Subject: Robot arm for our rental fleet

Dear design office,

We rent out machine-tending equipment by the month to small workshops. They ask for a floor-mounted six-axis robot arm that loads lathes and mills, and we want about 600 a year. Our cabinet exists already: 380 V three-phase, 5.06 kVA, with the drives in it. You design the arm up to its cable sockets. We can pay about 9,000 euros an arm.

It must carry 10 kg, gripper included, with 1.5 m of reach from the base axis to the tool face. Our grippers load the last three axes with up to 22, 22 and 9.8 N m. The tool face is ISO 9409-1-50-4-M6. The three main axes should reach 130°/s and the wrist axes 220°/s. The base should turn through 300° in all, and the arm should come back to a point within ±0.1 mm.

The arms move house every few months. One must weigh no more than 170 kg, hang from a shop crane by one point, and stand with its foot on our pedestals, whose tops are 450 mm square. After three months in store without power it must still know its position, and our fitters must be able to set its zero again without measuring equipment.

Renters make mistakes. If a program drives one of the three main axes past its end, even at full speed, the arm has to be stopped mechanically. Most damage happens at the front, so we want to exchange the outer arm with its wrist in an hour.

The workshops are at 0 to 40 °C, with dust everywhere and coolant splashing near the tool: IP54 at the wrist, IP50 elsewhere.

Regards,
Fleet purchasing

The designer's answer:

**1. What the load asks of each axis**

22 N m from 10 kg puts the payload's centre 224 mm from the wrist's tilt axis. With the arm level and stretched, that is 1.52 m from the shoulder: 10 × 9.81 × 1.52 = 149 N m. The links, estimated at 19, 13, 8 and 3 kg with centres at 0.26, 0.68, 1.10 and 1.34 m, add about 260 N m. The shoulder therefore holds about 410 N m.

| Axis | Motor, total ratio | Steady load, N m | Drive rating, N m | Top speed |
|---|---|---|---|---|
| J1 base | 1.5 kW, 111:1 | none | 420 | 163°/s |
| J2 shoulder | 1.5 kW, 121:1 | 410 | 412 | 148°/s |
| J3 elbow | 750 W, 81:1 | 145 | 160 | 223°/s |
| J4 forearm | 400 W, 117:1 | 23 | 39 | 250°/s |
| J5 tilt | 200 W, 100:1 | 23 | 29 | 270°/s |
| J6 flange | 100 W, 80:1 | 9.8 | 10 | 336°/s |

The motors add up to 4.45 kW at their shafts. That leaves 12% of the cabinet's 5.06 kVA for losses and power factor, too little at full power. The draw in a hard cycle must be measured and the drives limited to suit. J1 and J2 share one motor type, which helps the price and the spares shelf.

**2. Link lengths for 1.5 m**

The shoulder stands 170 mm ahead of the base axis, the upper arm is 650 mm long, and the forearm runs 634.4 mm along an axis 140 mm above the elbow. The flange is 117 mm past the tilt axis. J3 stops 2.6° short of a straight arm, which costs less than 1 mm. The flange reaches about 1,586 mm.

**3. A base axis with room for the cables**

A motor on the base axis is the simplest drive, but the harness would then loop round the outside of the base and snag. I put the motor 96 mm off the axis. Gears of 29 and 99 teeth drive a hollow cycloidal reducer, and the harness rises through its middle. The harness has 440 mm in which to twist by 165°, or 375° a metre. An acetal liner keeps it off the steel tube. Past J2 and J3 it loops outside in two corrugated conduits.

The price is backlash: 0.12 mm at the gears gives 0.12 / 74.25 / 32.54 × 1,586 = 0.08 mm at the flange.

**4. Upper arm on one side**

An upper arm on both sides of the shoulder needs a second bearing, seats bored in line and a wider shoulder. The cycloidal reducers have angular-contact main bearings, so a single arm can hang on their output faces. Six M12 hold it: 6 × 56 kN × 0.15 × 46 mm = 2,300 N m by friction, against 12 × 121 = 1,450 N m when the brake drops in.

The arm is a hollow box 84 mm thick and about 146 mm wide at the waist. In such a brake stop its two flanks see about 15 MPa; the cast aluminium has 165 MPa of proof stress. Iron would be cheaper. But the casting's 11 kg or so would become about 29 kg, and 18 kg more at 0.3 m adds 53 N m to a shoulder that has none to spare.

**5. A slim wrist**

A tilt motor on its own axis would stick out: each fork side is 31 mm deep and the motor's body 86 mm long. A belt moves it 136 mm back, across the forearm. J4's motor also sits beside its axis and drives by belt, so wires can pass through the hollow strain-wave unit. That unit's crossed-roller bearing sees about 120 N m at rest. Its rating is taken as 258 N m, which J3's peak torque of 470 N m could exceed, as could J1's, with about 300 N m sideways. So the rating and limits on the acceleration of J1 to J3 must be settled with the supplier.

At J5 a strain-wave unit carries one side of the wrist and a ball bearing the other. J6's motor sits inside the wrist body. Its leads lie in a loose turn round a spool, so they bend rather than twist as J5 moves.

**6. Stops for a renter's mistake**

- J1: a lug meets polyurethane pads 2° past the end of travel. The pads, 9 cm³ each, are too small for a full-speed run-in, estimated at 300 J with the rotor. Their block therefore has a mild-steel blade that bends at about 1,540 mm³ × 235 MPa = 360 N m and is then replaced. 300 J would bend it by 300 / 360 = 0.83 rad, or 48°, but its pocket has room for about 20°. The force beyond that must be worked out, and the pocket widened to suit.
- J2: a steel dog runs between two polyurethane buffers of 29 cm³. An estimated 205 J, 55 J of it the rotor's, gives 7 J/cm³. Whether their stroke is enough must be worked out; if it isn't, they must grow.
- J3: a 14 mm pin runs between two smaller buffers of 14 cm³. The one at the lifting end meets about 90 J, and its stroke must be worked out too. When the arm folds down, the fork comes close to the shoulder, and the short stroke left stops only about a third of full speed. Before release, J3's downward travel must end sooner, so that a buffer sized for full speed has room to give. The angle has to be worked out, and it costs some reach close to the foot.

**7. Moving house**

An M12 eyebolt thread on top of the shoulder takes the crane hook. The foot is 390 mm square with eight M12 anchors. The cable box behind it starts 22 mm above the sole, so it can overhang the pedestal.

Six absolute encoders draw 0.6 mA; three months take 0.6 × 2,160 h = 1.3 Ah. Two AA lithium cells sit behind a door at the rear, and either can be changed while the other holds. A 3 mm key dropped into matching grooves finds each axis's zero.

The outer arm leaves with six screws and four unlike plugs under the rear cap.

**8. Making 600 a year**

- Base: grey iron, sand cast. It doesn't move, so cheap metal wins.
- Turret, upper arm, elbow, forearm, wrist body: A356, sand cast round cores, heat-treated to T6, then milled. Die-casting tools would be spread over too few arms, and steel cores can't be drawn from these closed hollows. Cast faces carry 2.5 mm for milling.
- Covers: ABS mouldings with 3 mm walls and draft. One fork cover fits both sides, so one tool makes 1,200 a year.
- Gears: case-hardening steel, hobbed, with ground bores.
- Tube, trunnion and flanges: turned. Brackets and plates: laser cut, from aluminium for the connector plate and battery door and from steel for the rest; the brackets are also bent.
- Gaskets: die-cut. Foam 2 mm thick is held at 1.3 mm by collars round the cover screws, except at the hood's top screw.
- Bought: motors, reducers, belts, pulleys, bearings, seals and sockets.

**9. Assembly and service**

1. Fit the stop block to the base. Build the J1 reducer and large gear into the turret.
2. Screw the turret down from below. Fit cable tube, liner and floor plate.
3. Lower in the J1 motor with its pinion. Fit the J2 reducer, motor and dog.
4. Hang the upper arm, then the elbow, built at the bench with J3 and J4.
5. Fit the forearm ring and guard tube, pull in the main harness, and close its conduit flanges and clamps.
6. Build forearm and wrist at the bench, screw them to the ring and plug them in.
7. Fit sockets and battery door, grease, close the covers, set the zeros and run in.

J1's grease nipple, the grease plugs of J2 and J3 and the drains of J1 and J3 can be reached with the covers on; J1's vent and J2's drain lie under the hood.

**10. Check against the brief**

Four changes are not yet in the model: it still has J1's narrow stop pocket, J3's longer downward travel and small buffer, and the loosely toleranced zero grooves, and it lacks the closed conduit in the upper arm.

- Payload 10 kg and gripper moments: to be tested. J2 (410 of 412 N m, on estimated masses) and J6 (9.8 of 10) have almost no margin, and J4's bearing may limit hard moves. Links must be weighed and a hot duty cycle run.
- Reach 1.5 m: met, 1,586 mm.
- Speeds: met, 148°/s at the slowest main axis and 250°/s at the slowest wrist axis.
- Base turn: met, 330°.
- ±0.1 mm: to be tested; J1's gear backlash takes much of it.
- Mass: met, 150 kg. One-point lift: to be tested for balance.
- Pedestal and tool face: met, a 390 mm foot and four M6 on a 50 mm circle.
- Cabinet supply: to be tested in a hard cycle; 4.45 kW of motors leaves too little for losses at full power, so the drives need limits.
- Three months in store: to be tested with the chosen cells.
- Zero without measuring equipment: by key, but how closely isn't shown. The grooves' general tolerance is ±0.1 mm, and at J2 0.1 / 106 × 1,417 = 1.3 mm at the flange. Grooves and key need a closer fit.
- Mechanical stops: J1, J2 and the lifting end of J3 to be worked out, then tested; J3 missed when folding down at full speed. J4 to J6 have no hard stops.
- Outer arm in an hour: to be tested; J5 and J6 need new zeros, as unplugging takes their encoders off the battery.
- IP54 and IP50, 0 to 40 °C: to be tested, except that IP50 is missed in the upper arm. The upper arm's cable way is open to dust, and the bundle in it is only braided. Before release, the bundle needs a closed conduit there. One unbroken length won't do: each clamp slides in with the end of its own conduit, the lower one 46 mm up and the upper one 58 mm down, and the arm's earth wire leaves the bundle between them. A dust-tight joint that can be closed inside the arm and lets this wire out has to be worked out.
- Price: not costed. Castings, motors and reducers must be quoted before release. Sand castings, the iron base, the shared motor and the shared fork cover serve it.

design.py (build123d, millimetres) builds the pieces and their assembly, and ends with product, the parts list, where each made piece names the folder of its shop programs. Its other words: bodies: what moves as one, the first standing still; joins: how the copies of a body hold; joints: a tree, each at 0 in the pose drawn; couples: gears, screws, belts and cables; order: each copy with the way it comes from, and how far; show: about six seconds of the product at work; stands: false if it is held, hung or bolted down; mounted: what a wall, door or bench holds; yearly: how many are made in a year; spec: the ratings, loads, sizes and flows of such a product; drives: what moves each axis; tools: tool points with their payload; harnesses: wires and cables with their ends, holds and runs, cut to length; tolerances: datums, sizes and fits that matter, by piece. Part 1 of 5:

FILE: design.py
"""Six-axis handling robot, 10 kg payload, 1.5 m reach. Millimetres and degrees."""

import math
from functools import cache
from typing import NamedTuple

from build123d import *


X, Y, Z = Vector(1, 0, 0), Vector(0, 1, 0), Vector(0, 0, 1)
CUT = Mode.SUBTRACT


# ---------------------------------------------------------------- kinds of feature

class Holes(NamedTuple):
    """Like holes at points of a face whose z points out of the metal."""
    face: Plane
    points: list
    d: float
    depth: float
    kind: str = "tap"  # tap, drill or ream
    through: bool = False


class Seat(NamedTuple):
    """Round machined recesses or spot faces, from their floor upward."""
    floor: Plane
    d: float
    height: float
    points: tuple = ((0, 0),)


class Flat(NamedTuple):
    """A milled face: all above it goes, over length (its x) by width."""
    floor: Plane
    length: float
    width: float
    height: float


class Pocket(NamedTuple):
    """A milled recess of any outline, from its floor upward."""
    floor: Plane
    sketch: Face
    height: float


class Groove(NamedTuple):
    """A ring groove in a face, from its floor upward; d is that of its middle."""
    floor: Plane
    d: float
    width: float
    height: float


class Gallery(NamedTuple):
    """A pocket under a reducer's carrier; the window of its gasket leads grease from a hole at the tip to the carrier's bore."""
    floor: Plane
    radius: float
    tip: tuple
    bore: float


class Servo(NamedTuple):
    """A housed servo motor: flange face at z = 0, shaft toward +z."""
    square: float
    corners: float
    flange: float
    body: float
    length: float
    pilot: float
    spigot: float
    circle: float
    screw: float
    shaft: float
    reach: float
    key: tuple  # width and length; none where the shaft has a flat
    socket: tuple  # middle between the mouths of the two sockets, or where the leads come out
    out: tuple  # the way their plugs come out
    plug: str  # for power and brake; none on a motor with flying leads


class Reducer(NamedTuple):
    """A reducer: mounting face at z = 0, output toward +z."""
    flange_d: float
    flange: float
    body_d: float
    back: float
    height: float
    output_d: float
    bore: float
    points: list
    screw: float


class Pulley(NamedTuple):
    teeth: int
    bore: float
    hub_d: float


class Buffer(NamedTuple):
    """A curved buffer: its radius, the angle from its flat nose to the centre of its round heel, its section, and the width of the track in which it bulges."""
    radius: float
    span: float
    width: float
    height: float
    track: float


class Socket(NamedTuple):
    """A heavy-duty bulkhead housing of the B series: its place on the connector plate, and the length of its flange."""
    at: float
    length: float


class Bracket(NamedTuple):
    """A tie bracket: its head reaches to one side by the flag; the windows are (across, height)."""
    height: float
    flag: float
    windows: list


def facing(at, way, along=None):
    """The plane at a point whose z points the given way."""
    return Plane(at, x_dir=along or (Y if abs(way.X) > 0.99 else X), z_dir=way)


def ring(circle, count, start=0):
    """Points evenly spaced on a bolt circle."""
    return [polar(circle / 2, start + 360 * k / count) for k in range(count)]


def polar(radius, angle):
    return radius * math.cos(math.radians(angle)), radius * math.sin(math.radians(angle))


def both(*points):
    """Points and their mirror images in the first axis."""
    return [(u, s * v) for u, v in points for s in ((1, -1) if v else (1,))]


def grid(length, width):
    return both((-length / 2, width / 2), (length / 2, width / 2))


def level(z):
    return Plane.XY.offset(z)


def clearance(face, points, screw, grip):
    return Holes(face, points, CLEAR[screw], grip, "drill", True)


def gland(face, pilot, cord):
    """A step at the mouth of a pilot bore, for an O-ring that lies round the spigot and under the flange."""
    depth, width = GLANDS[cord]
    return Seat(face.offset(-depth), pilot + 2 * width, depth)


def face_groove(face, bore, cord):
    depth, width = GLANDS[cord]
    return Groove(face.offset(-depth), bore + cord, width, depth)


def key_groove(at, way, along, height, length=16):
    """A groove for the mastering key; at is the middle of its floor."""
    return Flat(facing(at, way, along), length, ZERO_GROOVE[0], height)


def belt_centres(belt_teeth, small, large):
    free = BELT_PITCH * (belt_teeth - (small.teeth + large.teeth) / 2)
    step = BELT_PITCH * (large.teeth - small.teeth) / math.pi
    return (free + math.sqrt(free ** 2 - 2 * step ** 2)) / 4


# ---------------------------------------------------------------- axes

SHOULDER_X, SHOULDER_Z = 170, 488
UPPER_ARM = 650
ELBOW_RISE = 140
FOREARM = 634.4
HAND = 117
POSE = {"J1": 0, "J2": 15, "J3": -6.5, "J4": 0, "J5": 41, "J6": 0}  # positive lifts
RANGE = {"J1": (-165, 165), "J2": (-95, 70), "J3": (-85, 75), "J4": (-180, 180), "J5": (-115, 115), "J6": (-360, 360)}
OVERRUN = {"J1": 2, "J2": 2, "J3": 0.5}  # these axes meet their buffers so far past each end of their range

FLOOR = Location()
ARM = Pos(SHOULDER_X, 0, SHOULDER_Z) * Rot(0, -POSE["J2"], 0)
ELBOW = ARM * Pos(0, 0, UPPER_ARM) * Rot(0, -POSE["J3"], 0)
FORE = ELBOW * Pos(0, 0, ELBOW_RISE)
WRIST = FORE * Pos(FOREARM, 0, 0) * Rot(0, -POSE["J5"], 0)

# ---------------------------------------------------------------- standards and shop practice

PITCH = {3: 0.5, 4: 0.7, 5: 0.8, 6: 1, 8: 1.25, 10: 1.5, 12: 1.75}
TAP_DRILL = {3: 2.5, 4: 3.3, 5: 4.2, 6: 5, 8: 6.8, 10: 8.5, 12: 10.2}
CLEAR = {3: 3.4, 4: 4.5, 5: 5.5, 6: 6.6, 8: 9, 10: 11, 12: 13.5}
CAP_HEAD = {3: (5.5, 2.5), 4: (7, 3), 5: (8.5, 4), 6: (10, 5), 8: (13, 6), 10: (16, 8), 12: (18, 10)}  # ISO 4762 head, key
RUN_OUT = 2.5  # pitches drilled past a blind thread
POINT = 0.3  # length of a drill's point, in diameters
DRAFT = math.tan(math.radians(1.2))
STOCK = 2.5  # left on cast faces that are machined
LEAD = 0.5  # lead-in chamfer
EDGE_BREAK = 0.25  # on cut edges that a hand meets; the mill also runs it round the cast outlines, which are drawn square
SEAL_LEAD = (2, 5)  # depth and length of the cone that opens a seal's lip, DIN 3760
FIT, CLOSE_FIT = 0.04, 0.02  # off the diameter of a turned spigot, and of a ground one
SHELL = 3  # wall of the moulded covers
FLUTE = 5.5  # radius of the notch round a cover screw
RIB_ROOT = SHELL / 2  # radius where such a notch meets the wall inside the cover
GASKET_T, GASKET_GAP, GASKET_WIDTH, GASKET_EAR, GASKET_STOP_D = 2, 1.3, 5, 5.8, 7  # closed-cell foam under each cover
GLANDS = {2: (1.5, 2.7), 1.5: (1.15, 2.1), 1: (0.75, 1.35)}  # depth and width for each O-ring cord, which is squeezed by a quarter
CORD = 2
GLAND_DEPTH, GLAND_WIDTH = GLANDS[CORD]
O_RING_LEAD = (20, 3)  # angle and length of the cone that squeezes an O-ring into a bore
HUB_GASKET_T, GALLERY_DEPTH, GALLERY_TIP_R = 2, 1.6, 9  # squeezed by a fifth
PLUG_WASHER_T = 1  # DIN 7603 A
EARTH_WASHER, LUG_T = (5.3, 10, 0.6), 1  # DIN 6798 A under the ring terminal
HEAD_WASHERS = {10: (10.5, 18, 1.6), 12: (13, 20, 2)}  # ISO 7092

# ---------------------------------------------------------------- bought drives

PLUGS = {"Mega-Fit 2x3": (18.4, 13, 11), "Mini-Fit 2x3": (13.8, 9.6, 9),  # row, across, depth
         "Micro-Fit 2x3": (9.9, 6.9, 6), "Micro-Fit 2x4": (12.9, 6.9, 6), "Micro-Fit 2x5": (15.9, 6.9, 6)}
ENCODER_PLUG = "Micro-Fit 2x4"
PANEL_CUTOUTS = {"Micro-Fit": ((1.85, 4.1), (4.1, 1.6)),  # Molex 43020 with mounting ears: depth and width of each ear's notch, width and depth of the catch's
                 "Mini-Fit": ((2.5, 5.4), (4, 1.8))}  # Molex 5559 with mounting ears
SERVO_130 = Servo(130, 165, 12, 135, 175, 110, 6, 145, 8, 22, 55, (6, 28), (73, 0, -135), (0, 0, 1), "Mega-Fit 2x3")
SERVO_80 = Servo(80, 104, 8, 118, 136, 70, 5, 90, 5, 19, 35, (6, 20), (47, 0, -112), (0, 0, 1), "Mini-Fit 2x3")
SERVO_60L = Servo(60, 80, 7, 108, 125, 50, 3, 70, 4, 14, 30, (), (37, 0, -96), (0, 0, 1), "Mini-Fit 2x3")
SERVO_60 = Servo(60, 80, 7, 86, 103, 50, 3, 70, 4, 14, 30, (), (37, 0, -50), (0, 0, -1), "Mini-Fit 2x3")
SERVO_40 = Servo(40, 53, 5, 82, 98, 30, 2.5, 46, 3, 8, 25, (3, 12), (21, 0, -57), (1, 0, 0), "")
SHAFT_FLAT = 1

RV_50C = Reducer(222, 22, 188, 18, 46, 160, 56, ring(206, 8, 22.5), 8)
RV_42N = Reducer(159, 22, 134, 16, 48, 116, 38, ring(147, 16, 11.25), 6)
RV_25N = Reducer(133, 18, 111, 22, 38, 94, 32, ring(123, 16, 11.25), 5)
WAVE_25 = Reducer(110, 18, 64, 12, 36, 85, 38, ring(102, 12, 15), 4)
WAVE_17 = Reducer(80, 18, 36, 20, 14, 60, 10, ring(73, 12, 15), 3)
WAVE_14 = Reducer(73, 6, 60, 3, 35, 44, 33, ring(65, 6, 30), 4)
J1_OUTPUT = Holes(level(RV_50C.height), ring(125, 9, 30), 10, 22)
J2_CLUSTER, J3_CLUSTER = both((42, 0), (39, 28)), both((27, 0), (25, 20.5))
J2_OUTPUT = Holes(level(RV_42N.height), J2_CLUSTER + [(-u, v) for u, v in J2_CLUSTER], 12, 26)
J3_OUTPUT = Holes(level(RV_25N.height), J3_CLUSTER + [(-u, v) for u, v in J3_CLUSTER], 10, 20)
J4_OUTPUT = Holes(level(WAVE_25.height), ring(76, 12, 15), 4, 10)
J5_CIRCLE = 27
J5_OUTPUT = Holes(level(WAVE_17.height), ring(J5_CIRCLE, 6), 5, 10)
J6_OUTPUT = Holes(level(WAVE_14.height), ring(23, 6), 4, 10)
BEARING_BORE, BEARING_D, BEARING_W, BEARING_RACE = 60, 78, 10, 65.5  # 6812
BEARING_SEAT_D, JOURNAL_D = BEARING_D + 0.02, BEARING_BORE + 0.01  # the outer ring slides; the inner one is tight, k5
END_PLAY = 0.5  # beside the outer ring of each 6812: the reducer alone locates its axis
SEAL_OVERSIZE = 0.25  # DIN 3760

BELT_PITCH, BELT_WIDTH, BELT_BACK, PITCH_LINE = 3, 6, 1.2, 0.38  # HTD 3M
GROOVE_R, GROOVE_DEPTH, GROOVE_FLARE, TOOTH_TIP_R = 0.9, 1.22, 8, 0.3  # pulley grooves to ISO 13050, H3M
PULLEY_FACE, PULLEY_RIM, PULLEY_LENGTH = 8, 1.5, 18.5
SET_SCREW_Z, SET_SCREW_LENGTH = 14, 6
MOTOR_PULLEY, J4_LARGE, J5_LARGE = Pulley(48, SERVO_60.shaft, 26), Pulley(70, WAVE_25.bore, 50), Pulley(60, WAVE_17.bore, 22)
J4_CENTRES, J5_CENTRES = belt_centres(100, MOTOR_PULLEY, J4_LARGE), belt_centres(145, MOTOR_PULLEY, J5_LARGE)

# ---------------------------------------------------------------- base

FOOT_HALF, FOOT_CORNER, FOOT_START, FOOT_WAIST, FOOT_TOP, FOOT_RELIEF = 195, 149, 109, 171, 22, 4
CONE_R, BASE_R, CONE_TOP, BASE_TOP, BASE_WALL = 161, 140, 138, 200, 10
DECK_UNDER, DECK_TOP = 150, 172
BOX_END, BOX_HALF, BOX_TOP, BOX_WALL, BOX_BLEND = -265, 105, 193, 8, 8
PANEL = facing((BOX_END, 0, 125), -X, -Y)
PANEL_SIZE, PANEL_T, PANEL_OPENING = (204, 132), 8, (180, 100)
DOOR_AT, DOOR_SIZE, DOOR_WINDOW = 58, (86, 104), (60, 88)
POWER_SOCKET, SIGNAL_SOCKET, SOCKET_WIDTH, SOCKET_FLANGE = Socket(-70, 113), Socket(-14, 93), 43, 4  # sizes 16B and 10B
BOARD_SIZE, BOARD_T, BOARD_POINTS, SPACER = (56, 84), 1.6, grid(46, 74), 6
CELLS, CELL_PEGS, PEG_D = [(-9.5, -16), (9.5, -16)], [(-6, 2.75), (6, 49.2)], 2.6  # plus pins of two AA holders, their pegs
DOOR_POINTS, SOCKET_POINTS = grid(74, 92), {s: grid(32, s.length - 10) for s in (POWER_SOCKET, SIGNAL_SOCKET)}
STOP_X, STOP_LENGTH, STOP_HEIGHT, STOP_SLANT, BUFFER_SIZE = -156, 26, 38, 180 - RANGE["J1"][1] - OVERRUN["J1"], (22, 34, 12)
STOP_SHANK, SHANK_CORNER, SHANK_PLAY = 40, 6.5, 0.05  # the block stands in a pocket, which takes the blow
STOP_FREE, STOP_ROOM, STOP_ROOT = 22, 8, 4  # its blade starts so deep in the pocket, with this room to bend on each side and a round root
TUBE_D, TUBE_BORE, TUBE_FLANGE_D, TUBE_FLANGE, TUBE_CIRCLE, TUBE_TOP = 50, 42, 76, 4, 64, 306
LINER_BORE, LINER_FLANGE, LINER_OVER, LINER_PLAY = 35, 4.5, 6, 0.3
BRACKET_T, BRACKET_WIDTH, BRACKET_FOOT, BRACKET_BACK, BRACKET_HEAD = 4, 32, 19, 7, 30
BRACKET_POINTS, BRACKET_WINDOW, BUNDLE_R = both((0, 9)), (12, 16), 11
LOW_BRACKET, TALL_BRACKET = Bracket(78, 0, [(0, 63)]), Bracket(182, 27, [(-27, 167), (0, 80)])
ZERO_SIZE, ZERO_POINTS = (10, 24, 5), both((0, 7))
ZERO_GROOVE = (3, 2)  # takes the mastering key
BASE_ZERO = facing((BASE_R - 2, 0, BASE_TOP - 6), X, Z)
FLOOR_PLATE_D, FLOOR_PLATE_T, NIPPLE_SLOPE = 329, 2, 9

DECK = facing((0, 0, DECK_UNDER), -Z)
BASE_SOLE = Flat(facing((0, 0, 0), -Z), 400, 400, 3)
BASE_RIM = Seat(level(BASE_TOP), 290, 6)
BASE_REAR = Flat(facing((BOX_END, 0, 108), -X), 230, 190, 9)
DECK_FACE = Seat(DECK, 236, 3)
CARRIER_SEAT = Seat(level(DECK_TOP), RV_50C.output_d, 3)
CASE_ROOM = Seat(level(DECK_TOP + CARRIER_SEAT.height), RV_50C.body_d + 8, 3)
TUBE_SEAT = Seat(DECK.offset(-23), TUBE_D, 23 - GLAND_DEPTH)
TUBE_GLAND = gland(DECK, TUBE_D, CORD)
J1_GALLERY = Gallery(CARRIER_SEAT.floor.offset(-GALLERY_DEPTH), 33, (0, -69), RV_50C.bore)
FLOOR_PLATE_SEAT = Seat(BASE_SOLE.floor.offset(-7), FLOOR_PLATE_D + 1, 7)
BASE_BRACKET = facing((BRACKET_FOOT + BUNDLE_R, -11, FLOOR_PLATE_SEAT.height), Z, -X)
STOP_FACE = Flat(facing((STOP_X, 0, BASE_TOP), Z), 46, 56, 3)
EARTH_SEAT = Seat(facing((-190, 28, 158), -X), 22, 3)  # faces the rear opening
STOP_FLOOR = STOP_FACE.floor.offset(-STOP_FREE - STOP_SHANK)
STOP_SEAT = Seat(facing((EARTH_SEAT.floor.origin.X, 0, STOP_FLOOR.origin.Z + STOP_SHANK / 2), -X), 22, 3)
BASE_ZERO_FACE = Flat(BASE_ZERO, 18, 70, 4)
BASE_ZERO_HOLES = Holes(BASE_ZERO, ZERO_POINTS, 4, 11, through=True)
ANCHOR_HOLES = Holes(level(FOOT_TOP), grid(340, 264) + grid(264, 340), 14, FOOT_TOP, "drill", True)
FOOT_PINS = Holes(level(FOOT_TOP), grid(302, 302), 8, FOOT_TOP, "ream", True)
DECK_HOLES = clearance(DECK, J1_OUTPUT.points, J1_OUTPUT.d, DECK_TOP - DECK_UNDER)
TUBE_HOLES = Holes(DECK, ring(TUBE_CIRCLE, 4, 45), 4, 11)
EARTH_HOLE = Holes(EARTH_SEAT.floor, [(0, 0)], 5, 11)
PANEL_HOLES = Holes(PANEL, both((-96, 58), (0, 58), (96, 58)), 5, 11)
STOP_HOLE = clearance(STOP_SEAT.floor, [(0, 0)], 8, STOP_X - STOP_LENGTH / 2 - STOP_SEAT.floor.origin.X)
FLOOR_PLATE_HOLES = Holes(FLOOR_PLATE_SEAT.floor, ring(316, 6), 4, 10)
NIPPLE_SEAT = Seat(facing((0, 2 - BASE_R, DECK_TOP), -Y.rotate(Axis.X, -NIPPLE_SLOPE)), 15, 5)
NIPPLE_HOLE = Holes(NIPPLE_SEAT.floor, [(0, 0)], 8, 10)
NIPPLE_WAY = Holes(NIPPLE_SEAT.floor, [(0, 0)], TAP_DRILL[8], 72, "drill")
GALLERY_WAY = Holes(J1_GALLERY.floor, [J1_GALLERY.tip], 5, 9, "drill")

# ---------------------------------------------------------------- turret

SKIRT_Z, RIM_Z, RIM_TOP, RIM_R, LUG_X, LUG_HALF, LUG_BLEND = 202, 245, 261, 157, 158, 15, 4
J1_FACE = facing((0, 0, DECK_TOP + RV_50C.height), -Z)
MODULE, PINION_TEETH, GEAR_TEETH, BACKLASH = 1.5, 29, 99, 0.06
GEAR_Z, GEAR_WIDTH, GEAR_WEB, GEAR_BORE, GEAR_RECESS, GEAR_POINTS = 266, 15, 9, 64, 100, ring(80, 6)
PINION_WIDTH, PINION_LENGTH, PINION_HUB, WASHER_T = 17, 36, 36, 3
J1_BEARING_Z, J1_SEAL_D, J1_SEAL_W = 284, 68, 8
J1_MOTOR_X, J1_MOTOR_Z = -MODULE * (PINION_TEETH + GEAR_TEETH) / 2, 320
TOWER = [  # z, back, front, half width: turret and hood are one body
    (252, -146, 151, 108), (274, -149, 152, 107), (296, -167, 155, 105), (324, -188, 163, 102.5), (342, -187.4, 173, 101),
    (365, -186.6, 190, 99), (395, -185.4, 212, 97), (430, -183.5, 222, 95), (465, -180, 222, 92), (500, -168, 214, 86),
    (528, -146, 196, 73), (547, -112, 168, 50), (555, -70, 130, 22)]
TOWER_WIDEST, TOWER_FULL, TURRET_WALL, NECK_BLEND = -40, 3, 9, 25
SEAM_X, SEAM_Z, SEAM_SLOPE = -48, 340, 59
SEAM = facing((SEAM_X, 0, SEAM_Z), Z.rotate(Axis.Y, -SEAM_SLOPE), X.rotate(Axis.Y, -SEAM_SLOPE))
DRUM_R, DRUM_START, DRUM_END, SHOULDER_CAP = 103, -80, 122, 56
LOBE_ANGLE, LOBE_REACH, LOBE_R, LOBE_BLEND = 122, 128, 53, 40  # the duct for the J2 leads
LOBE_WAY = X.rotate(Axis.Y, LOBE_ANGLE)
J2_AXIS = facing((SHOULDER_X, 0, SHOULDER_Z), Y, LOBE_WAY)
J2_FACE = facing((SHOULDER_X, DRUM_START, SHOULDER_Z), -Y)
J2_MOTOR_Y = -8
PORT_R, PORT_BORE, PORT_POINTS = 47, 40, ring(76, 4, 45)
CONDUIT_D, CONDUIT_BORE, FITTING_D, FITTING_T, FITTING_LENGTH = 40, 30, 88, 4, 34
BARB, CLAMP_RIB, CONDUIT_PITCH = 0.8, 1.5, 5  # barb and ribs reach into the corrugations
CONDUIT_END, CONDUIT_SEAL_BORE, CONDUIT_SEAL_COLLAR = 22, 13.5, 48  # a seal fills each flange up to the conduit's end
TURRET_PORT = facing((8, -120, 335), -Y)
RIB_SIZE, RIB_AT, RIB_SLOPE, RIB_Y = (130, 40), (65, 26), 43, -104  # from the conduit's pad to the J2 hub
RIM_PADS = [(78, 36, -116), (-47, 26, -113)]  # x, width and face of the plain pads on both sides of it
TURRET_BRACKET = facing((38, BRACKET_FOOT + BUNDLE_R, J1_MOTOR_Z), Z, -Y)
TURRET_ZERO = facing((SHOULDER_X + DRUM_R + 3, DRUM_START + 12, SHOULDER_Z), X)

SKIRT_FACE = Seat(facing((0, 0, SKIRT_Z), -Z), 324, 9)
J1_FLANGE_SEAT = Seat(J1_FACE, RV_50C.flange_d + 4, 16)
J1_PILOT = Seat(J1_FACE.offset(-20), RV_50C.body_d, 20)
J1_BOSS_FACE = Seat(facing((0, 0, J1_BEARING_Z), -Z), 100, 3)
J1_BEARING_SEAT = Seat(J1_BOSS_FACE.floor.offset(-BEARING_W), BEARING_SEAT_D, BEARING_W)
J1_SEAL_SEAT = Seat(J1_BEARING_SEAT.floor.offset(-J1_SEAL_W - 1), J1_SEAL_D, J1_SEAL_W + 1)
J1_MOTOR_FACE = Flat(facing((J1_MOTOR_X, 0, J1_MOTOR_Z), Z), 128, 128, 3)
J1_MOTOR_PILOT = Seat(J1_MOTOR_FACE.floor.offset(-7), SERVO_130.pilot, 7 - GLAND_DEPTH)
J1_MOTOR_GLAND = gland(J1_MOTOR_FACE.floor, SERVO_130.pilot, CORD)
BRACKET_FACE = Flat(TURRET_BRACKET, 22, 42, 3)
J2_HUB_FACE = Seat(J2_FACE, 2 * DRUM_R + 14, 34)
J2_PILOT = Seat(J2_FACE.offset(-18), RV_42N.body_d, 18)
J2_MOTOR_FACE = Seat(J2_AXIS.offset(J2_MOTOR_Y), 168, 3)
J2_MOTOR_PILOT = Seat(J2_MOTOR_FACE.floor.offset(-26), SERVO_130.pilot, 26 - GLAND_DEPTH)
J2_MOTOR_GLAND = gland(J2_MOTOR_FACE.floor, SERVO_130.pilot, CORD)
DRUM_FACE = Flat(J2_AXIS.offset(DRUM_END).shift_origin(J2_AXIS.from_local_coords((40, 0, DRUM_END))), 300, 220, 3)
TURRET_PORT_FACE = Seat(TURRET_PORT, FITTING_D + 2, 3)
TURRET_ZERO_FACE = Flat(TURRET_ZERO, 76, 44, 5)
J1_CASE_HOLES = Holes(J1_FACE, RV_50C.points, RV_50C.screw, 21)
J1_MOTOR_HOLES = Holes(J1_MOTOR_FACE.floor, ring(SERVO_130.circle, 4, 45), SERVO_130.screw, 16)
J2_CASE_HOLES = Holes(J2_FACE, RV_42N.points, RV_42N.screw, 15)
J2_MOTOR_HOLES = J1_MOTOR_HOLES._replace(face=J2_MOTOR_FACE.floor)
SHOULDER_CAP_HOLES = Holes(J2_AXIS.offset(DRUM_END), both(polar(92, 122), polar(92, 66), (LOBE_REACH + 42, 0)), 4, 11)
HOOD_HOLES = Holes(level(SEAM_Z), both((-134, 82)), 4, 11)
HOOD_TOP_HOLE = Holes(SEAM, [(239, 0)], 4, 11)
TURRET_PORT_HOLES = Holes(TURRET_PORT, PORT_POINTS, 4, 10)
TURRET_BRACKET_HOLES = Holes(TURRET_BRACKET, BRACKET_POINTS, 4, 10)
TURRET_ZERO_HOLES = Holes(TURRET_ZERO, ZERO_POINTS, 4, 9)
GREASE_SEAT = Seat(facing((LUG_X - 2, 0, 253), X), 12, 4)
J1_GREASE_HOLE = Holes(GREASE_SEAT.floor, [(0, 0)], 6, 11)
J1_GREASE_WAY = Holes(GREASE_SEAT.floor, [(0, 0)], 5, 52, "drill")
J1_VENT_SEAT = Seat(facing((8, 64, 302), Z), 22, 3)  # grease comes out here once it stands over the gears
J1_VENT_HOLE = Holes(J1_VENT_SEAT.floor, [(0, 0)], 6, 14, through=True)
EYEBOLT_SEAT = Seat(facing((SHOULDER_X, -22, SHOULDER_Z + DRUM_R - 2), Z), 32, 3)  # a DIN 580 M12 lifts the robot
EYEBOLT_HOLE = Holes(EYEBOLT_SEAT.floor, [(0, 0)], 12, 23)
J2_DRAIN_SEAT = Seat(SEAM.offset(-14), 14, 5, [(215, -44)])  # under the hood
J2_DRAIN_HOLE = Holes(J2_DRAIN_SEAT.floor, J2_DRAIN_SEAT.points, 6, 12, through=True)
J1_ZERO_GROOVE = key_groove((LUG_X - 7, 0, SKIRT_Z + 5), -Z, X, 5, 24)  # the key lies in the base's zero block and slides up into it

# ---------------------------------------------------------------- upper arm: J2 at the origin, J3 on +z

ARM_FACE, ARM_PARTING, ARM_BACK, ARM_BEVEL, ARM_WALL = -196, -126, -112, 12, 8
ARM_LOW_R, ARM_TOP_R, ARM_FRONT_R, ARM_REAR_R = 103, 80, 850, 2300
LOW_POCKET, TOP_POCKET = (84, (-31, 77), 46), (61, (-20, -73), 42)  # radius, centre and radius of the tip
LOW_PAD, TOP_PAD = facing((0, -152, 0), -Y), facing((0, -140, UPPER_ARM), -Y)
J2_WASHER, J3_WASHER = (12.5, 4), (10, 3)  # margin round the holes, thickness
J3_Y, HUB_GAP = -86, 2
ARM_PADS, ARM_PAD_D = [(-7, 492), (-62, 492), (-12, 165), (-67, 165)], 30
ARM_RIB = [(160, -36, 20), (245, -42, 25.5), (334, -43, 27), (422, -39, 25.5), (508, -31, 20)]  # z, x, radius
CLAMP_RIBS, CLAMP_SQUEEZE = 3, 1  # the saddle is so much lower than the conduit
CLAMP_SIZE, CLAMP_SPAN, CLAMP_NEST = (72, (CLAMP_RIBS + 1) * CONDUIT_PITCH - CLAMP_RIB, 48), 60, [(-40, 6), (-30, 13), (30, 13), (40, 6)]
CLAMP_STUD_D = 6  # thinner than the wall that they stand on, so that their roots freeze with it
CLAMPS = [facing((x, ARM_FACE + ARM_WALL, z), Y) for x, z in ((-35, 133), (-29, 522))]
ARM_ZEROS = [facing((ARM_LOW_R + 3, DRUM_START - 9, 0), X), facing((ARM_TOP_R + 4, J3_Y - 9, UPPER_ARM), X)]

LOW_HUB = facing((0, DRUM_START - RV_42N.height, 0), Y)
TOP_HUB = facing((0, J3_Y - RV_25N.height, UPPER_ARM), Y)
LOW_SEATS = [Seat(LOW_HUB.offset(RV_42N.height - HUB_GAP), 226, 4), Seat(LOW_HUB.offset(18), 166, 28),
             Seat(LOW_HUB.offset(3), 140, 15), Seat(LOW_HUB, RV_42N.output_d, 3)]
TOP_SEATS = [Seat(TOP_HUB.offset(RV_25N.height - HUB_GAP), 214, 4), Seat(TOP_HUB.offset(11), 136, 25),
             Seat(TOP_HUB.offset(3), 116, 8), Seat(TOP_HUB, RV_25N.output_d, 3)]
PAD_FACES = [Seat(LOW_PAD, 134, 3), Seat(TOP_PAD, 102, 3)]
ARM_PAD_FACES = Seat(facing((0, ARM_FACE - 2.5, 0), -Y), ARM_PAD_D + 3, 5, ARM_PADS)
CLAMP_POINTS = [(c.origin.X + s * CLAMP_SPAN / 2, c.origin.Z) for c in CLAMPS for s in (-1, 1)]
CLAMP_SPOTS = Seat(facing((0, ARM_FACE + 2, 0), -Y), 11, 3, CLAMP_POINTS)
ARM_ZERO_FACES = [Flat(facing((p.origin.X + 10, ARM_PARTING - 4, p.origin.Z), Y, Z), 54, 20, 50) for p in ARM_ZEROS]
ARM_HOLES = [clearance(LOW_PAD, J2_OUTPUT.points, J2_OUTPUT.d, 24), clearance(TOP_PAD, J3_OUTPUT.points, J3_OUTPUT.d, 16)]
ARM_GREASE_HOLES = [Holes(LOW_PAD, [(0, -40)], 8, 24, through=True), Holes(TOP_PAD, [(0, -37)], 8, 16, through=True)]
J2_GALLERY, J3_GALLERY = (Gallery(hub.offset(-GALLERY_DEPTH), radius, (0, -plug.points[0][1]), unit.bore)
                          for hub, radius, plug, unit in zip((LOW_HUB, TOP_HUB), (24, 19.5), ARM_GREASE_HOLES, (RV_42N, RV_25N)))
ARM_PAD_HOLES = Holes(ARM_PAD_FACES.floor, ARM_PADS, 6, 11, through=True)
CLAMP_HOLES = clearance(CLAMP_SPOTS.floor, CLAMP_POINTS, 5, ARM_WALL - 2)
FIXTURE_HOLES = clearance(facing((0, ARM_BACK, 0), Y), [(u, -v) for u, v in CLAMP_POINTS], 5, ARM_WALL)  # bolt the arm to the mill
CLAMP_THREADS = Holes(facing((0, 0, 0), -Z), [(-CLAMP_SPAN / 2, 0), (CLAMP_SPAN / 2, 0)], 5, 12)
ARM_ZERO_HOLES = [Holes(ARM_ZEROS[0], ZERO_POINTS, 4, 10, through=True), Holes(ARM_ZEROS[1], ZERO_POINTS, 4, 8.5)]
ARM_EARTH_SEAT = Seat(facing((-8, -130, 90), -Y), 22, 3)  # on a boss deep in the lower pocket, so that its thread ends short of the J2 track
ARM_EARTH_HOLE = EARTH_HOLE._replace(face=ARM_EARTH_SEAT.floor)

# The stops of J2 and J3: a dog on the turret and a pin on the arm each run in a track with a buffer at both ends.
J2_BUFFER, J3_BUFFER, DOG_WIDTH = Buffer(89, 50, 14, 25, 16), Buffer(80, 26, 16, 20, 19.5), 14
DOG_ANGLE, DOG_SPAN, DOG_SUNK, DOG_HEIGHT, DOG_GRIP = 212, 50, 8, 40, 35
PIN_ANGLE, PIN_SUNK, PIN_LENGTH, PIN_EAR_R = 168, 37, 60, 15.5
J3_LUG_R, J3_LUG_ROOT, J3_LUG_SPAN, J3_LUG_RAMP = 96, 72, 32, 26
ZERO_WAY_WIDTH, ZERO_WAY_BEFORE, ZERO_WAY_PAST = 16, 7, 24  # the turret's neck is relieved for the arm's zero block, so many degrees before and past the end of J2's range
DOG_HOLES = Holes(facing(J2_FACE.offset(-DOG_SUNK).origin, -Y, X.rotate(Axis.Y, -DOG_ANGLE)), both(polar(J2_BUFFER.radius, DOG_SPAN / 2 - 4)), 5, 11.5)
PIN_HOLE = Holes(TOP_SEATS[0].floor, [polar(J3_BUFFER.radius, -PIN_ANGLE)], DOG_WIDTH, PIN_SUNK + 1, "ream")

# ---------------------------------------------------------------- elbow housing: J3 at the origin, J4 along +x

NOSE_X, NOSE_R, ELBOW_WALL = 119, 62, 6.5
HEAD = [  # x on the J4 axis, tilt, below, above, half width, fullness
    (128, 0, 60, 60, 61, 2), (100, 2, 77, 68, 65, 2.1), (60, 8, 106, 81, 71, 2.3), (20, 15, 118, 93, 75, 2.4),
    (-20, 23, 122, 104, 76, 2.5), (-62, 30, 124, 113, 75, 2.5), (-100, 30, 124, 116, 74, 2.5)]
HUB = [(78.2, -88.5), (78.8, -76), (80.6, -63), (88, -44), (95.5, -24), (97, 0), (93, 18), (78, 32), (50, 40)]  # radius, y
HUB_BLEND, PORT_BLEND = 26, 8
STUD_TOP, STUD_R = facing((50, -62, 200), Z.rotate(Axis.X, 2)), 5.5  # the small boss over the conduit flange
REAR_X, REAR_TILT = HEAD[-2][:2]
REAR = facing((REAR_X, 0, ELBOW_RISE), -X.rotate(Axis.Y, REAR_TILT), Z.rotate(Axis.Y, REAR_TILT))
REAR_CAP = [(0, -124, 113, 75), (30, -112, 91, 70), (60, -85, 56, 57), (78, -54, 25, 38), (86, -27, 1, 15)]
HUB_R, ELBOW_DRUM_R, ELBOW_DRUM_DROP, ELBOW_DRUM_END, ELBOW_CAP = max(HUB)[0], 80, 14, 98, 14
J3_AXIS, J3_FACE = facing((0, 0, 0), Y), facing((0, J3_Y, 0), -Y)
J3_MOTOR_Y = -32
ELBOW_DRUM = facing((0, 0, -ELBOW_DRUM_DROP), Y)
ELBOW_PORT = facing((5, -90, 152), -Y, X.rotate(Axis.Y, 45))
ELBOW_ZERO = facing((ARM_TOP_R + 4, J3_Y + 8, 0), X)
J4_AXIS = facing((0, 0, ELBOW_RISE), X)
J4_SEAT_X, J4_WALL_X, J4_PLATE_X, J4_BELT_X, PLATE_T = 90, 76, 36, 56, 5
J4_PLATE = facing((J4_PLATE_X, 0, ELBOW_RISE - J4_CENTRES), -X, Z)
J4_PLATE_POINTS, J4_POSTS, J4_POST_LENGTH, SLOT_TRAVEL = both((5, 40), (28, 40)), both((56, -44)), 70, 5
PLUG_PLATE_T, GROMMET_HOLE, GROMMET_LIP = 2, 20, 2.5
ELBOW_PLUGS = {"J6 power": ("Micro-Fit 2x3", (116, -33)), "J5 power": (SERVO_60.plug, (116, -13)),  # no two are alike
               "J5 encoder": (ENCODER_PLUG, (116, 9)), "J6 encoder": ("Micro-Fit 2x5", (116, 31))}

NOSE_FACE = Seat(J4_AXIS.offset(NOSE_X), 140, 12)
J4_SEAT = Seat(J4_AXIS.offset(J4_SEAT_X), WAVE_25.flange_d, NOSE_X - J4_SEAT_X)
J3_HUB_FACE = Seat(J3_FACE, 180, 3)
J3_PILOT = Seat(J3_FACE.offset(-24), RV_25N.body_d, 24)
J3_MOTOR_FACE = Seat(J3_AXIS.offset(J3_MOTOR_Y), 106, 3)
J3_MOTOR_PILOT = Seat(J3_MOTOR_FACE.floor.offset(-31), SERVO_80.pilot, 31 - GLAND_DEPTH)
J3_MOTOR_GLAND = gland(J3_MOTOR_FACE.floor, SERVO_80.pilot, CORD)
ELBOW_DRUM_FACE = Seat(ELBOW_DRUM.offset(ELBOW_DRUM_END), 166, 3)
REAR_FACE = Flat(REAR, 270, 170, 8)
ELBOW_PORT_FACE = Flat(ELBOW_PORT, 120, 120, 3)
J4_PLATE_SPOTS = Seat(J4_PLATE, 20, 3, J4_PLATE_POINTS)
TOP_PAD_FACE = Flat(facing((28, 0, 241), Z), 30, 90, 5)
ELBOW_ZERO_FACE = Flat(ELBOW_ZERO, 18, 44, 5)
J3_CASE_HOLES = Holes(J3_FACE, RV_25N.points, RV_25N.screw, 14)
J3_MOTOR_HOLES = Holes(J3_MOTOR_FACE.floor, ring(SERVO_80.circle, 4, 45), SERVO_80.screw, 14)
J4_CASE_HOLES = Holes(J4_SEAT.floor, WAVE_25.points, WAVE_25.screw, 8.5)
J4_PLATE_HOLES = Holes(J4_PLATE, J4_PLATE_POINTS, 4, 10)
ELBOW_CAP_HOLES = Holes(ELBOW_DRUM_FACE.floor, grid(124, 70), 4, 11)
REAR_CAP_HOLES = Holes(REAR, both((86, 47.5), (-45, 65)), 4, 11)
ELBOW_PORT_HOLES = Holes(ELBOW_PORT, PORT_POINTS, 4, 10)
TOP_PAD_HOLES = Holes(TOP_PAD_FACE.floor, both((0, 26)), 6, 9)
ELBOW_ZERO_HOLES = Holes(ELBOW_ZERO, ZERO_POINTS, 4, 9)
J3_DRAIN_SEAT = Seat(facing((-80, -56, 0), -X), 14, 8)  # behind the hub
J3_DRAIN_HOLE = J1_GREASE_HOLE._replace(face=J3_DRAIN_SEAT.floor)
J3_DRAIN_WAY = J1_GREASE_WAY._replace(face=J3_DRAIN_SEAT.floor, depth=46)
J4_ZERO_GROOVE = key_groove((NOSE_X - 4, NOSE_R - ZERO_GROOVE[1], ELBOW_RISE), Y, X, 5)  # level with the ring's

# ---------------------------------------------------------------- forearm: J4 is its x axis

RING_X, RING_T, RING_RECESS, RING_SPIGOT, RING_SINK = NOSE_X + 1, 15, 6, (60, 3), 4.5
GUARD_D, GUARD_BORE, GUARD_FLANGE, GUARD_LENGTH, GUARD_POINTS = 27, 22, (48, 3), 92, ring(38, 3)
ROOT_X, ROOT_R, ROOT_T, ROOT_POINTS = RING_X + RING_T, 61, 13, ring(106, 6)
ROOT_PIN, ROOT_PIN_CIRCLE, ROOT_PIN_ANGLE = (5, 12), 100, 30
TUBE_R, FLUTE_R, FLUTE_DEPTH, FLUTE_END, FORE_WALL = 52, 28, 5, 358, 6
NECK = [(362, 50.5, 50.5, 2), (378, 53.5, 52.8, 2.05), (398, 58, 53, 2.25), (425, 65, 53, 2.7), (460, 68, 53, 3.2), (515, 68, 52.5, 3.4)]  # x, half width, half height, fullness
FORK_HALF, FORK_GAP, FORK_R, FORK_STRAIGHT, FORK_TAIL, FORK_TAIL_R = 72, 41, 54, 540, 443, 43
SLOT_X, SLOT_MOUTH, SLOT_FLAT = 572, 538, 28
FORK_COVER, COVER_BEVEL = 24, 16
COVER_POINTS = both((FOREARM + 47.5, 0), (604, 47), (509, 46), (437, 36.5))
J5_Y, J5_PLATE_Y, J5_BELT_Y, J5_BEARING_Y = -50, -52, -76, 48
J5_MOTOR_X = FOREARM - J5_CENTRES
J5_FACE, J5_PLATE = facing((FOREARM, J5_Y, 0), -Y), facing((J5_MOTOR_X, J5_PLATE_Y, 0), -Y)
J5_PLATE_POINTS, CLIP_POST, CLIP_POST_LENGTH = [*both((52, 34)), (-55, -10)], (-70, 13), 45
J5_POSTS, J5_POST_LENGTH = [(-38, -24), (38, -24)], 100
J5_WINDOW = [(-45, -33, 8), (45, -33, 8), (45, 33, 8), (-45, 33, 8), (-45, 21, 3), (-79, 21, 7), (-79, 5, 7), (-45, 5, 3)]
FORK_PLUGS = {"J6 power": ("Micro-Fit 2x3", (-56, -10)), "J6 encoder": ("Micro-Fit 2x5", (-39, -6))}
CLIP_BORE, CLIP_WIDTH, CLIP_T, CLIP_REACH, CLIP_ANGLE = 9, 10, 1, 13, 90
J5_SEAL_D, J5_SEAL_W, J5_PILOT = 72, 6, (64, 6)

ROOT = facing((ROOT_X, 0, 0), -X)
ROOT_FACE = Seat(ROOT, 130, 9)
ROOT_PILOT = Seat(ROOT.offset(-12), RING_SPIGOT[0], 12)
ROOT_NOTCHES = Seat(facing((ROOT_X + ROOT_T, 0, 0), X), 2 * FLUTE_R - 1, 20, ring(2 * (TUBE_R - FLUTE_DEPTH + FLUTE_R), 6))
FORK_SIDES = [facing((0, s * FORK_HALF, 0), Y * s) for s in (-1, 1)]
FORK_FACES = [Flat(facing((545, s * FORK_HALF, 0), Y * s), 300, 120, 3) for s in (-1, 1)]
J5_SEAT = Seat(J5_FACE, WAVE_17.flange_d + 0.6, FORK_HALF + J5_Y)
J5_THROAT = Seat(J5_FACE.offset(-10), J5_PILOT[0], 10)
J5_BEARING_SEAT = Seat(facing((FOREARM, J5_BEARING_Y, 0), Y), BEARING_SEAT_D, FORK_HALF - J5_BEARING_Y)
J5_SEAL_SEAT = Seat(J5_BEARING_SEAT.floor.offset(-8), J5_SEAL_D, 8)
J5_PLATE_SPOTS = Seat(J5_PLATE, 18, 3, J5_PLATE_POINTS)
ROOT_HOLES = clearance(ROOT, ROOT_POINTS, 6, ROOT_T)
ROOT_PIN_HOLE = Holes(ROOT, ring(ROOT_PIN_CIRCLE, 1, -ROOT_PIN_ANGLE), ROOT_PIN[0], ROOT_PIN[1] / 2 + 1, "ream")
COVER_HOLES = [Holes(side, COVER_POINTS, 4, 11) for side in FORK_SIDES]
J5_CASE_HOLES = Holes(J5_FACE, WAVE_17.points, WAVE_17.screw, 9, through=True)
J5_PLATE_HOLES = Holes(J5_PLATE, J5_PLATE_POINTS, 4, 11, through=True)
J5_ZERO_GROOVE = key_groove((FOREARM + FORK_R - ZERO_GROOVE[1], FORK_GAP + 4, 0), X, Y, 3)  # the key slides along it into the wrist's

# ---------------------------------------------------------------- wrist: J5 at the origin, J6 along +x

WRIST_R, WRIST_BORE, WRIST_TAIL, WRIST_FRONT, WRIST_HALF, WRIST_BOSS_R = 37, 55, -49, 60, 38, 33
J5_HUB_D, J5_SPIGOT, TRUNNION_PILOT, TRUNNION_BORE, TRUNNION_COLLAR = 40, (16, 5), (38, 5), 30, (65, 2)
J6_FLANGE_T, J6_SPIGOT, J6_PILOT_D = 8, (57, 3), 38
J6_MOTOR_RING, J6_RING, WRIST_RING = (34, 1.5), (52, 1.5), (J6_SPIGOT[0], 1)  # O-rings on the three joints of the motor flange
J5_WALL, J5_WASHER_T, J5_PIN = 7, 3, (4, 14)
SPOOL_SPIGOT, SPOOL_PRESS, SPOOL_FLANGE, SPOOL_BARREL, SPOOL_BORE = 15, 0.1, (74, 6), (32, 33), 24
SPOOL_TIE_ANGLE, SPOOL_SLOT_ANGLE, SPOOL_TIE_Z = 90, 0, 13
J6_AXIS = facing((0, 0, 0), X)

TOOL_D, TOOL_T, TOOL_PILOT, TOOL_RECESS = 63, 18, (31.5, 10), 4  # ISO 9409-1-50-4-M6
TOOL_HOLES = Holes(level(TOOL_T), ring(50, 4, 45), 6, 9)
TOOL_PIN = Holes(level(TOOL_T), ring(50, 1), 6, 7, "ream")

WRIST_FACE = Seat(J6_AXIS.offset(WRIST_FRONT), 80, 6)
WRIST_GLAND = gland(WRIST_FACE.floor, *WRIST_RING)
WRIST_PILOT = Seat(WRIST_FACE.floor.offset(-4), J6_SPIGOT[0], 4 - WRIST_GLAND.height)
WRIST_SIDES = [Seat(facing((0, s * WRIST_HALF, 0), Y * s), 70, 3) for s in (-1, 1)]
J5_OUTPUT_SEAT = Seat(facing((0, J5_Y + WAVE_17.height, 0), -Y), J5_HUB_D + 1, 2)
J5_OUTPUT_PILOT = Seat(J5_OUTPUT_SEAT.floor.offset(-J5_WALL), J5_SPIGOT[0], J5_WALL)
TRUNNION_SEAT = Seat(facing(J5_OUTPUT_PILOT.floor.origin, Y), TRUNNION_PILOT[0], WRIST_HALF - J5_OUTPUT_PILOT.floor.origin.Y)
WRIST_HOLES = clearance(J5_OUTPUT_SEAT.floor, J5_OUTPUT.points, J5_OUTPUT.d, J5_WALL)
J5_PIN_HOLE = Holes(J5_OUTPUT.face, ring(J5_CIRCLE, 1, 90), J5_PIN[0] + CLOSE_FIT, J5_PIN[1] - J5_WASHER_T - J5_WALL + 1, "ream")  # the dowel slides into the reducer, m6 in F7
J5_PIN_SEAT = Holes(level(J5_WASHER_T), J5_PIN_HOLE.points, J5_PIN[0] - CLOSE_FIT, J5_WASHER_T, "ream", True)  # and is tight in the washer plate
TRUNNION_HOLES = Holes(WRIST_SIDES[1].floor, ring(49, 4, 45), 4, 10)
J6_CASE_HOLES = Holes(WRIST_FACE.floor, WAVE_14.points, WAVE_14.screw, 13)
WRIST_ZERO_GROOVE = key_groove((WRIST_FRONT - 4, WRIST_R - ZERO_GROOVE[1], 0), Y, X, ZERO_GROOVE[1])
J6_ZERO_GROOVE, TOOL_ZERO_GROOVE = (key_groove((ZERO_GROOVE[1] - WAVE_14.body_d / 2, 0, z), -X, Z, 4) for z in (WAVE_14.height - 9, 2))


# ---------------------------------------------------------------- sketches and features

def outline(points):
    """A closed sketch through points; a third number rounds that corner."""
    with BuildSketch() as sketch:
        Polygon(*[p[:2] for p in points], align=None)
        for u, v, radius in (p for p in points if len(p) == 3):
            fillet(sketch.vertices().sort_by_distance((u, v, 0))[0], radius)
    return sketch.face()


def oblong(length, width, radius=0, at=(0, 0)):
    corners = [(at[0] + a * length / 2, at[1] + b * width / 2) for a, b in ((-1, -1), (1, -1), (1, 1), (-1, 1))]
    return outline([(*p, radius) if radius else p for p in corners])


def disc(radius, at=(0, 0)):
    return Face(Wire.make_circle(radius, Plane((*at, 0))))


def arcs(points):
    """A closed sketch of arcs: end, middle, end, middle...; no middle gives a straight line."""
    spans = zip(points[::2], points[1::2], points[2::2] + points[:1])
    return Face(Wire([Edge.make_line(a, b) if middle is None else Edge.make_three_point_arc(a, middle, b) for a, middle, b in spans]))


def teardrop(radius, tip, tip_radius):
    """Two circles joined by their tangents, the first on the origin."""
    tip = Vector(tip)
    way = tip.normalized()
    left, right = (way.rotate(Axis.Z, s * math.degrees(math.acos((radius - tip_radius) / tip.length))) for s in (1, -1))
    return arcs([left * radius, -way * radius, right * radius, None,
                 tip + right * tip_radius, tip + way * tip_radius, tip + left * tip_radius, None])


def oval(back, front, half, full, widest=0):
    """A closed curve from back to front; fullness 2 is an ellipse, 4 nearly square."""
    points = []
    for c, s in ring(2, 24, 180):
        size = (abs(c) ** full + abs(s) ** full) ** (-1 / full)
        points.append(Vector(widest + size * c * (front - widest if c > 0 else widest - back), size * s * half))
    return Face(Wire([Edge.make_spline(points, periodic=True, parameters=list(range(25)))]))


def eased(rows, count):
    """Rows at even steps on curves through the given ones, without overshoot."""
    steps = [math.dist(a[:4], b[:4]) for a, b in zip(rows, rows[1:])]
    rates = [[(v - u) / h for u, v in zip(a, b)] for a, b, h in zip(rows, rows[1:], steps)]
    slopes = [rates[0], *([2 * p * q / (p + q) if p * q > 0 else 0 for p, q in zip(a, b)] for a, b in zip(rates, rates[1:])), rates[-1]]
    for i in range(count):
        run, k = i * sum(steps) / (count - 1), 0
        while k < len(steps) - 1 and run > steps[k]:
            run, k = run - steps[k], k + 1
        t, h = run / steps[k], steps[k]
        yield [(1 + 2 * t) * (1 - t) ** 2 * a + t * (1 - t) ** 2 * h * p + t * t * (3 - 2 * t) * b + t * t * (t - 1) * h * q
               for a, b, p, q in zip(rows[k], rows[k + 1], slopes[k], slopes[k + 1])]


def turned(plane, profile, mode=Mode.ADD):
    """Revolves a profile of (radius, height) about the plane's z."""
    section = Plane(plane.origin, x_dir=plane.x_dir, z_dir=-plane.y_dir)
    return revolve(section * outline(profile), Axis(plane.origin, plane.z_dir), mode=mode)


def raised(plane, sketch, low, high, mode=Mode.ADD):
    return extrude(plane.offset(low) * sketch, high - low, dir=plane.z_dir, mode=mode)


def stacked(plane, layers, mode=Mode.ADD):
    """A straight-sided loft through (height, sketch) layers."""
    return loft([plane.offset(height) * sketch for height, sketch in layers], ruled=True, mode=mode)


def drafted(plane, sketch, heights, mode=Mode.ADD, widest=0):
    """sketch(inset), drawn in by the draft on each side of the height where it is widest."""
    return stacked(plane, [(h, sketch(abs(h - widest) * DRAFT)) for h in heights], mode)


def bosses(plane, points, d, low, high, mode=Mode.ADD):
    return extrude([plane.offset(low) * disc(d / 2, p) for p in points], high - low, dir=plane.z_dir, mode=mode)


def machine(*features):
    """Cuts flats, seats, grooves, pockets, galleries and holes out of the piece in hand."""
    cuts = []
    for f in features:
        with BuildPart(mode=Mode.PRIVATE) as tool:
            if isinstance(f, Flat):
                raised(Plane.XY, oblong(f.length, f.width, max(min(f.length, f.width, 20) / 2 - 1, 1)), 0, f.height)
            elif isinstance(f, Seat):
                raised(Plane.XY, disc(f.d / 2), 0, f.height)
            elif isinstance(f, Groove):
                raised(Plane.XY, disc((f.d + f.width) / 2) - disc((f.d - f.width) / 2), 0, f.height)
            elif isinstance(f, Pocket):
                raised(Plane.XY, f.sketch, 0, f.height)
            elif isinstance(f, Gallery):
                raised(Plane.XY, teardrop(f.radius, f.tip, GALLERY_TIP_R), 0, GALLERY_DEPTH)
            else:
                turned(Plane.XY, hole_profile(f))
        cuts += [f[0].location * Pos(*p) * tool.part.solid() for p in getattr(f, "points", [(0, 0)])]
    add(cuts, mode=CUT)


def drilled(holes):
    """Diameter and full depth of the drill that goes first."""
    if holes.kind == "tap":
        return TAP_DRILL[holes.d], holes.depth + RUN_OUT * PITCH[holes.d]
    return (round(holes.d - (0.2 if holes.d <= 13 else 0.5), 1), holes.depth + 1) if holes.kind == "ream" else (holes.d, holes.depth)


def hole_profile(holes):
    d, depth = drilled(holes)
    mouth = [(0, 1), (holes.d / 2, 1), (holes.d / 2, -holes.depth)]
    if holes.through:
        return mouth + [(0, -holes.depth)]
    core = [(d / 2, -holes.depth), (d / 2, -depth)] if d < holes.d else []
    return mouth + core + [(0, -depth - POINT * d)]


def lead_in(*seats):
    """Chamfers the mouths of seats that take a pilot, a bearing or a seal."""
    for s in seats:
        turned(s.floor.offset(s.height), [(0, -2 * LEAD), (s.d / 2 - LEAD, -2 * LEAD), (s.d / 2 + 2 * LEAD, LEAD), (0, LEAD)], CUT)


def o_ring_lead(*seats):
    """Opens the mouths of bores wider than the O-rings that are pushed into them."""
    slope, length = math.tan(math.radians(O_RING_LEAD[0])), O_RING_LEAD[1] + 1
    for s in seats:
        turned(s.floor.offset(s.height), [(0, -length), (s.d / 2 - slope, -length), (s.d / 2 + length * slope, 1), (0, 1)], CUT)


# ---------------------------------------------------------------- hard stops

def stop_half(u):
    """Half the width of the J1 stop block's blade; the pads on its flanks lie flat to the turret's lug."""
    slant = math.radians(STOP_SLANT)
    return -(STOP_X + u) * math.tan(slant) - (LUG_HALF + BUFFER_SIZE[2]) / math.cos(slant)


def stop_outline(length, margin, corner):
    return outline([(a * length / 2, b * (stop_half(a * length / 2) + margin), corner) for a, b in ((-1, -1), (1, -1), (1, 1), (-1, 1))])


def curved_slot(radius, ends, width):
    with BuildSketch() as sketch:
        SlotArc(Edge.make_three_point_arc(*[polar(radius, angle) for angle in (ends[0], sum(ends) / 2, ends[1])]), width)
    return sketch.face()


def track_ends(axis, buffer, angle, span=0):
    """The angles of the two buffers' faces on the link that turns."""
    reach = OVERRUN[axis] + span / 2 + math.degrees(math.asin(DOG_WIDTH / 2 / buffer.radius))
    return angle - RANGE[axis][1] - reach, angle - RANGE[axis][0] + reach


def track(face, depth, ends, buffer):
    """The way of a dog or pin, which runs on at both ends to the heels of the buffers."""
    heel = buffer.span - math.degrees(((buffer.track - buffer.width) / 2 - SHANK_PLAY) / buffer.radius)
    return Pocket(face.offset(-depth), curved_slot(buffer.radius, (ends[0] - heel, ends[1] + heel), buffer.track), depth)


def lug_outline(nose, side, inset):
    """The swelling of the elbow's hub round a J3 buffer; behind the heel it runs out in a ramp."""
    outer, turn = J3_LUG_R - inset, math.degrees(inset / J3_BUFFER.radius)
    corners = [(J3_LUG_ROOT, turn - 2), None, (outer, turn - 2), (outer, J3_LUG_SPAN / 2), (outer, J3_LUG_SPAN - turn),
               (outer - 8, J3_LUG_SPAN + J3_LUG_RAMP / 2 - turn), (J3_LUG_ROOT, J3_LUG_SPAN + J3_LUG_RAMP - 2 * turn), None]
    return arcs([p and polar(p[0], nose + side * p[1]) for p in corners])


DOG_ENDS = -DOG_SPAN / 2, DOG_SPAN / 2
J2_ENDS, J3_ENDS = sorted(-angle for angle in track_ends("J2", J2_BUFFER, DOG_ANGLE, DOG_SPAN)), track_ends("J3", J3_BUFFER, PIN_ANGLE)
STOP_POCKET = Pocket(STOP_FLOOR, stop_outline(STOP_LENGTH + 2 * SHANK_PLAY, STOP_ROOM + SHANK_PLAY, SHANK_CORNER), STOP_FREE + STOP_SHANK)
DOG_POCKET = Pocket(DOG_HOLES.face, curved_slot(J2_BUFFER.radius, DOG_ENDS, DOG_WIDTH), DOG_SUNK)
ZERO_WAY_ENDS = RANGE["J2"][0] - ZERO_WAY_PAST, RANGE["J2"][0] + ZERO_WAY_BEFORE
ZERO_WAY = Pocket(J2_FACE.offset(HUB_GAP), curved_slot(J2_HUB_FACE.d / 2, ZERO_WAY_ENDS, ZERO_WAY_WIDTH), J2_HUB_FACE.height - HUB_GAP)
J2_TRACK = track(LOW_SEATS[0].floor, DOG_HEIGHT - DOG_SUNK, J2_ENDS, J2_BUFFER)
J3_TRACK = track(J3_FACE, HUB_GAP + J3_BUFFER.height, J3_ENDS, J3_BUFFER)


# ---------------------------------------------------------------- base

def foot_outline(inset):
    half, corner = FOOT_HALF - inset, FOOT_CORNER - inset / 2
    side = [Vector(-corner, -half), None, Vector(-FOOT_START, -half), Vector(0, inset - FOOT_WAIST),
            Vector(FOOT_START, -half), None, Vector(corner, -half), None]
    return arcs([p if p is None else p.rotate(Axis.Z, angle) for angle in range(0, 360, 90) for p in side])


@cache
def base_skin():
    """The outside of the base as cast."""
    back = BOX_END - 2 - (BOX_TOP - FOOT_TOP) * DRAFT
    with BuildPart() as part:
        drafted(Plane.XY, lambda i: oblong(-back - 2 * i, 2 * (BOX_HALF + 2 - i), at=(back / 2, 0)), (FOOT_TOP, BOX_TOP), widest=FOOT_TOP)
        fillet(part.faces().sort_by(Axis.Z)[-1].edges().filter_by(lambda e: abs(e.center().Y) > 1), 6)
        turned(Plane.XY, [(0, FOOT_TOP), (CONE_R, FOOT_TOP), (BASE_R + 0.7, CONE_TOP, 40), (BASE_R - 0.7, BASE_TOP + STOCK), (0, BASE_TOP + STOCK)])
        fillet(part.edges(Select.NEW).filter_by(lambda e: e.center().Z > FOOT_TOP + 1), BOX_BLEND)
        turned(Plane.XY, [(0, FOOT_TOP), (CONE_R + 7, FOOT_TOP), (CONE_R, FOOT_TOP + 2, 8), (CONE_R - 4, FOOT_TOP + 14), (0, FOOT_TOP + 14)])
        drafted(Plane.XY, foot_outline, (-STOCK, FOOT_TOP), widest=FOOT_TOP)
        for way in (X, Y):  # it stands on its four corners only
            raised(Plane((0, 0, 0), x_dir=Z.cross(way), z_dir=way),
                   outline([(-FOOT_START + 1, -5), (FOOT_START - 1, -5), (FOOT_START - 5, FOOT_RELIEF), (5 - FOOT_START, FOOT_RELIEF)]), -200, 200, CUT)
        drafted(STOP_FACE.floor, lambda i: oblong(44 - 2 * i, 48 - 2 * i, 8, (4, 0)), (-9, STOCK), widest=-9)
        turned(Plane.XY, [(0, DECK_TOP + 3), (92, DECK_TOP + 3), (98, DECK_TOP - 3, 4), (127, DECK_TOP - 3, 4), (129, 210), (0, 210)], CUT)
        stacked(level(DECK_TOP), [(-4, oblong(17, 46, 3, (0, -110))), (2.5, oblong(16, 44, 3, (0, -110))), (7, oblong(15, 20, 3, (0, -121)))])  # rib over the grease way
    return part.part


@cache
def base_room():
    """The hollow of cone and box, open below and behind."""
    with BuildPart() as part:
        raised(facing((0, 0, (FOOT_TOP + BOX_TOP) / 2), X), oblong(2 * (BOX_HALF - BOX_WALL) - 2, BOX_TOP - FOOT_TOP - 2 * BOX_WALL, 8), BOX_END + 17, -60)
        bosses(Plane.XY, [(0, 0)], 2 * BASE_R, DECK_UNDER - 6, 220, CUT)
        raised(STOP_FLOOR, oblong(2 * (STOP_X - EARTH_SEAT.floor.origin.X + STOCK), 76, 4), -BOX_WALL, STOP_POCKET.height, CUT)
        raised(PANEL, oblong(*PANEL_OPENING, 10), -20, 12)
        turned(Plane.XY, [(0, -6), (CONE_R - BASE_WALL + 1, -6), (CONE_R - BASE_WALL, FOOT_TOP), (BASE_R - BASE_WALL - 2, DECK_UNDER + 1, 5),
                          (117, DECK_UNDER + 1), (115, DECK_UNDER - STOCK), (TUBE_D / 2 - STOCK, DECK_UNDER - STOCK),
                          (TUBE_D / 2 - STOCK, DECK_TOP + 6), (0, DECK_TOP + 6)])
    return part.part
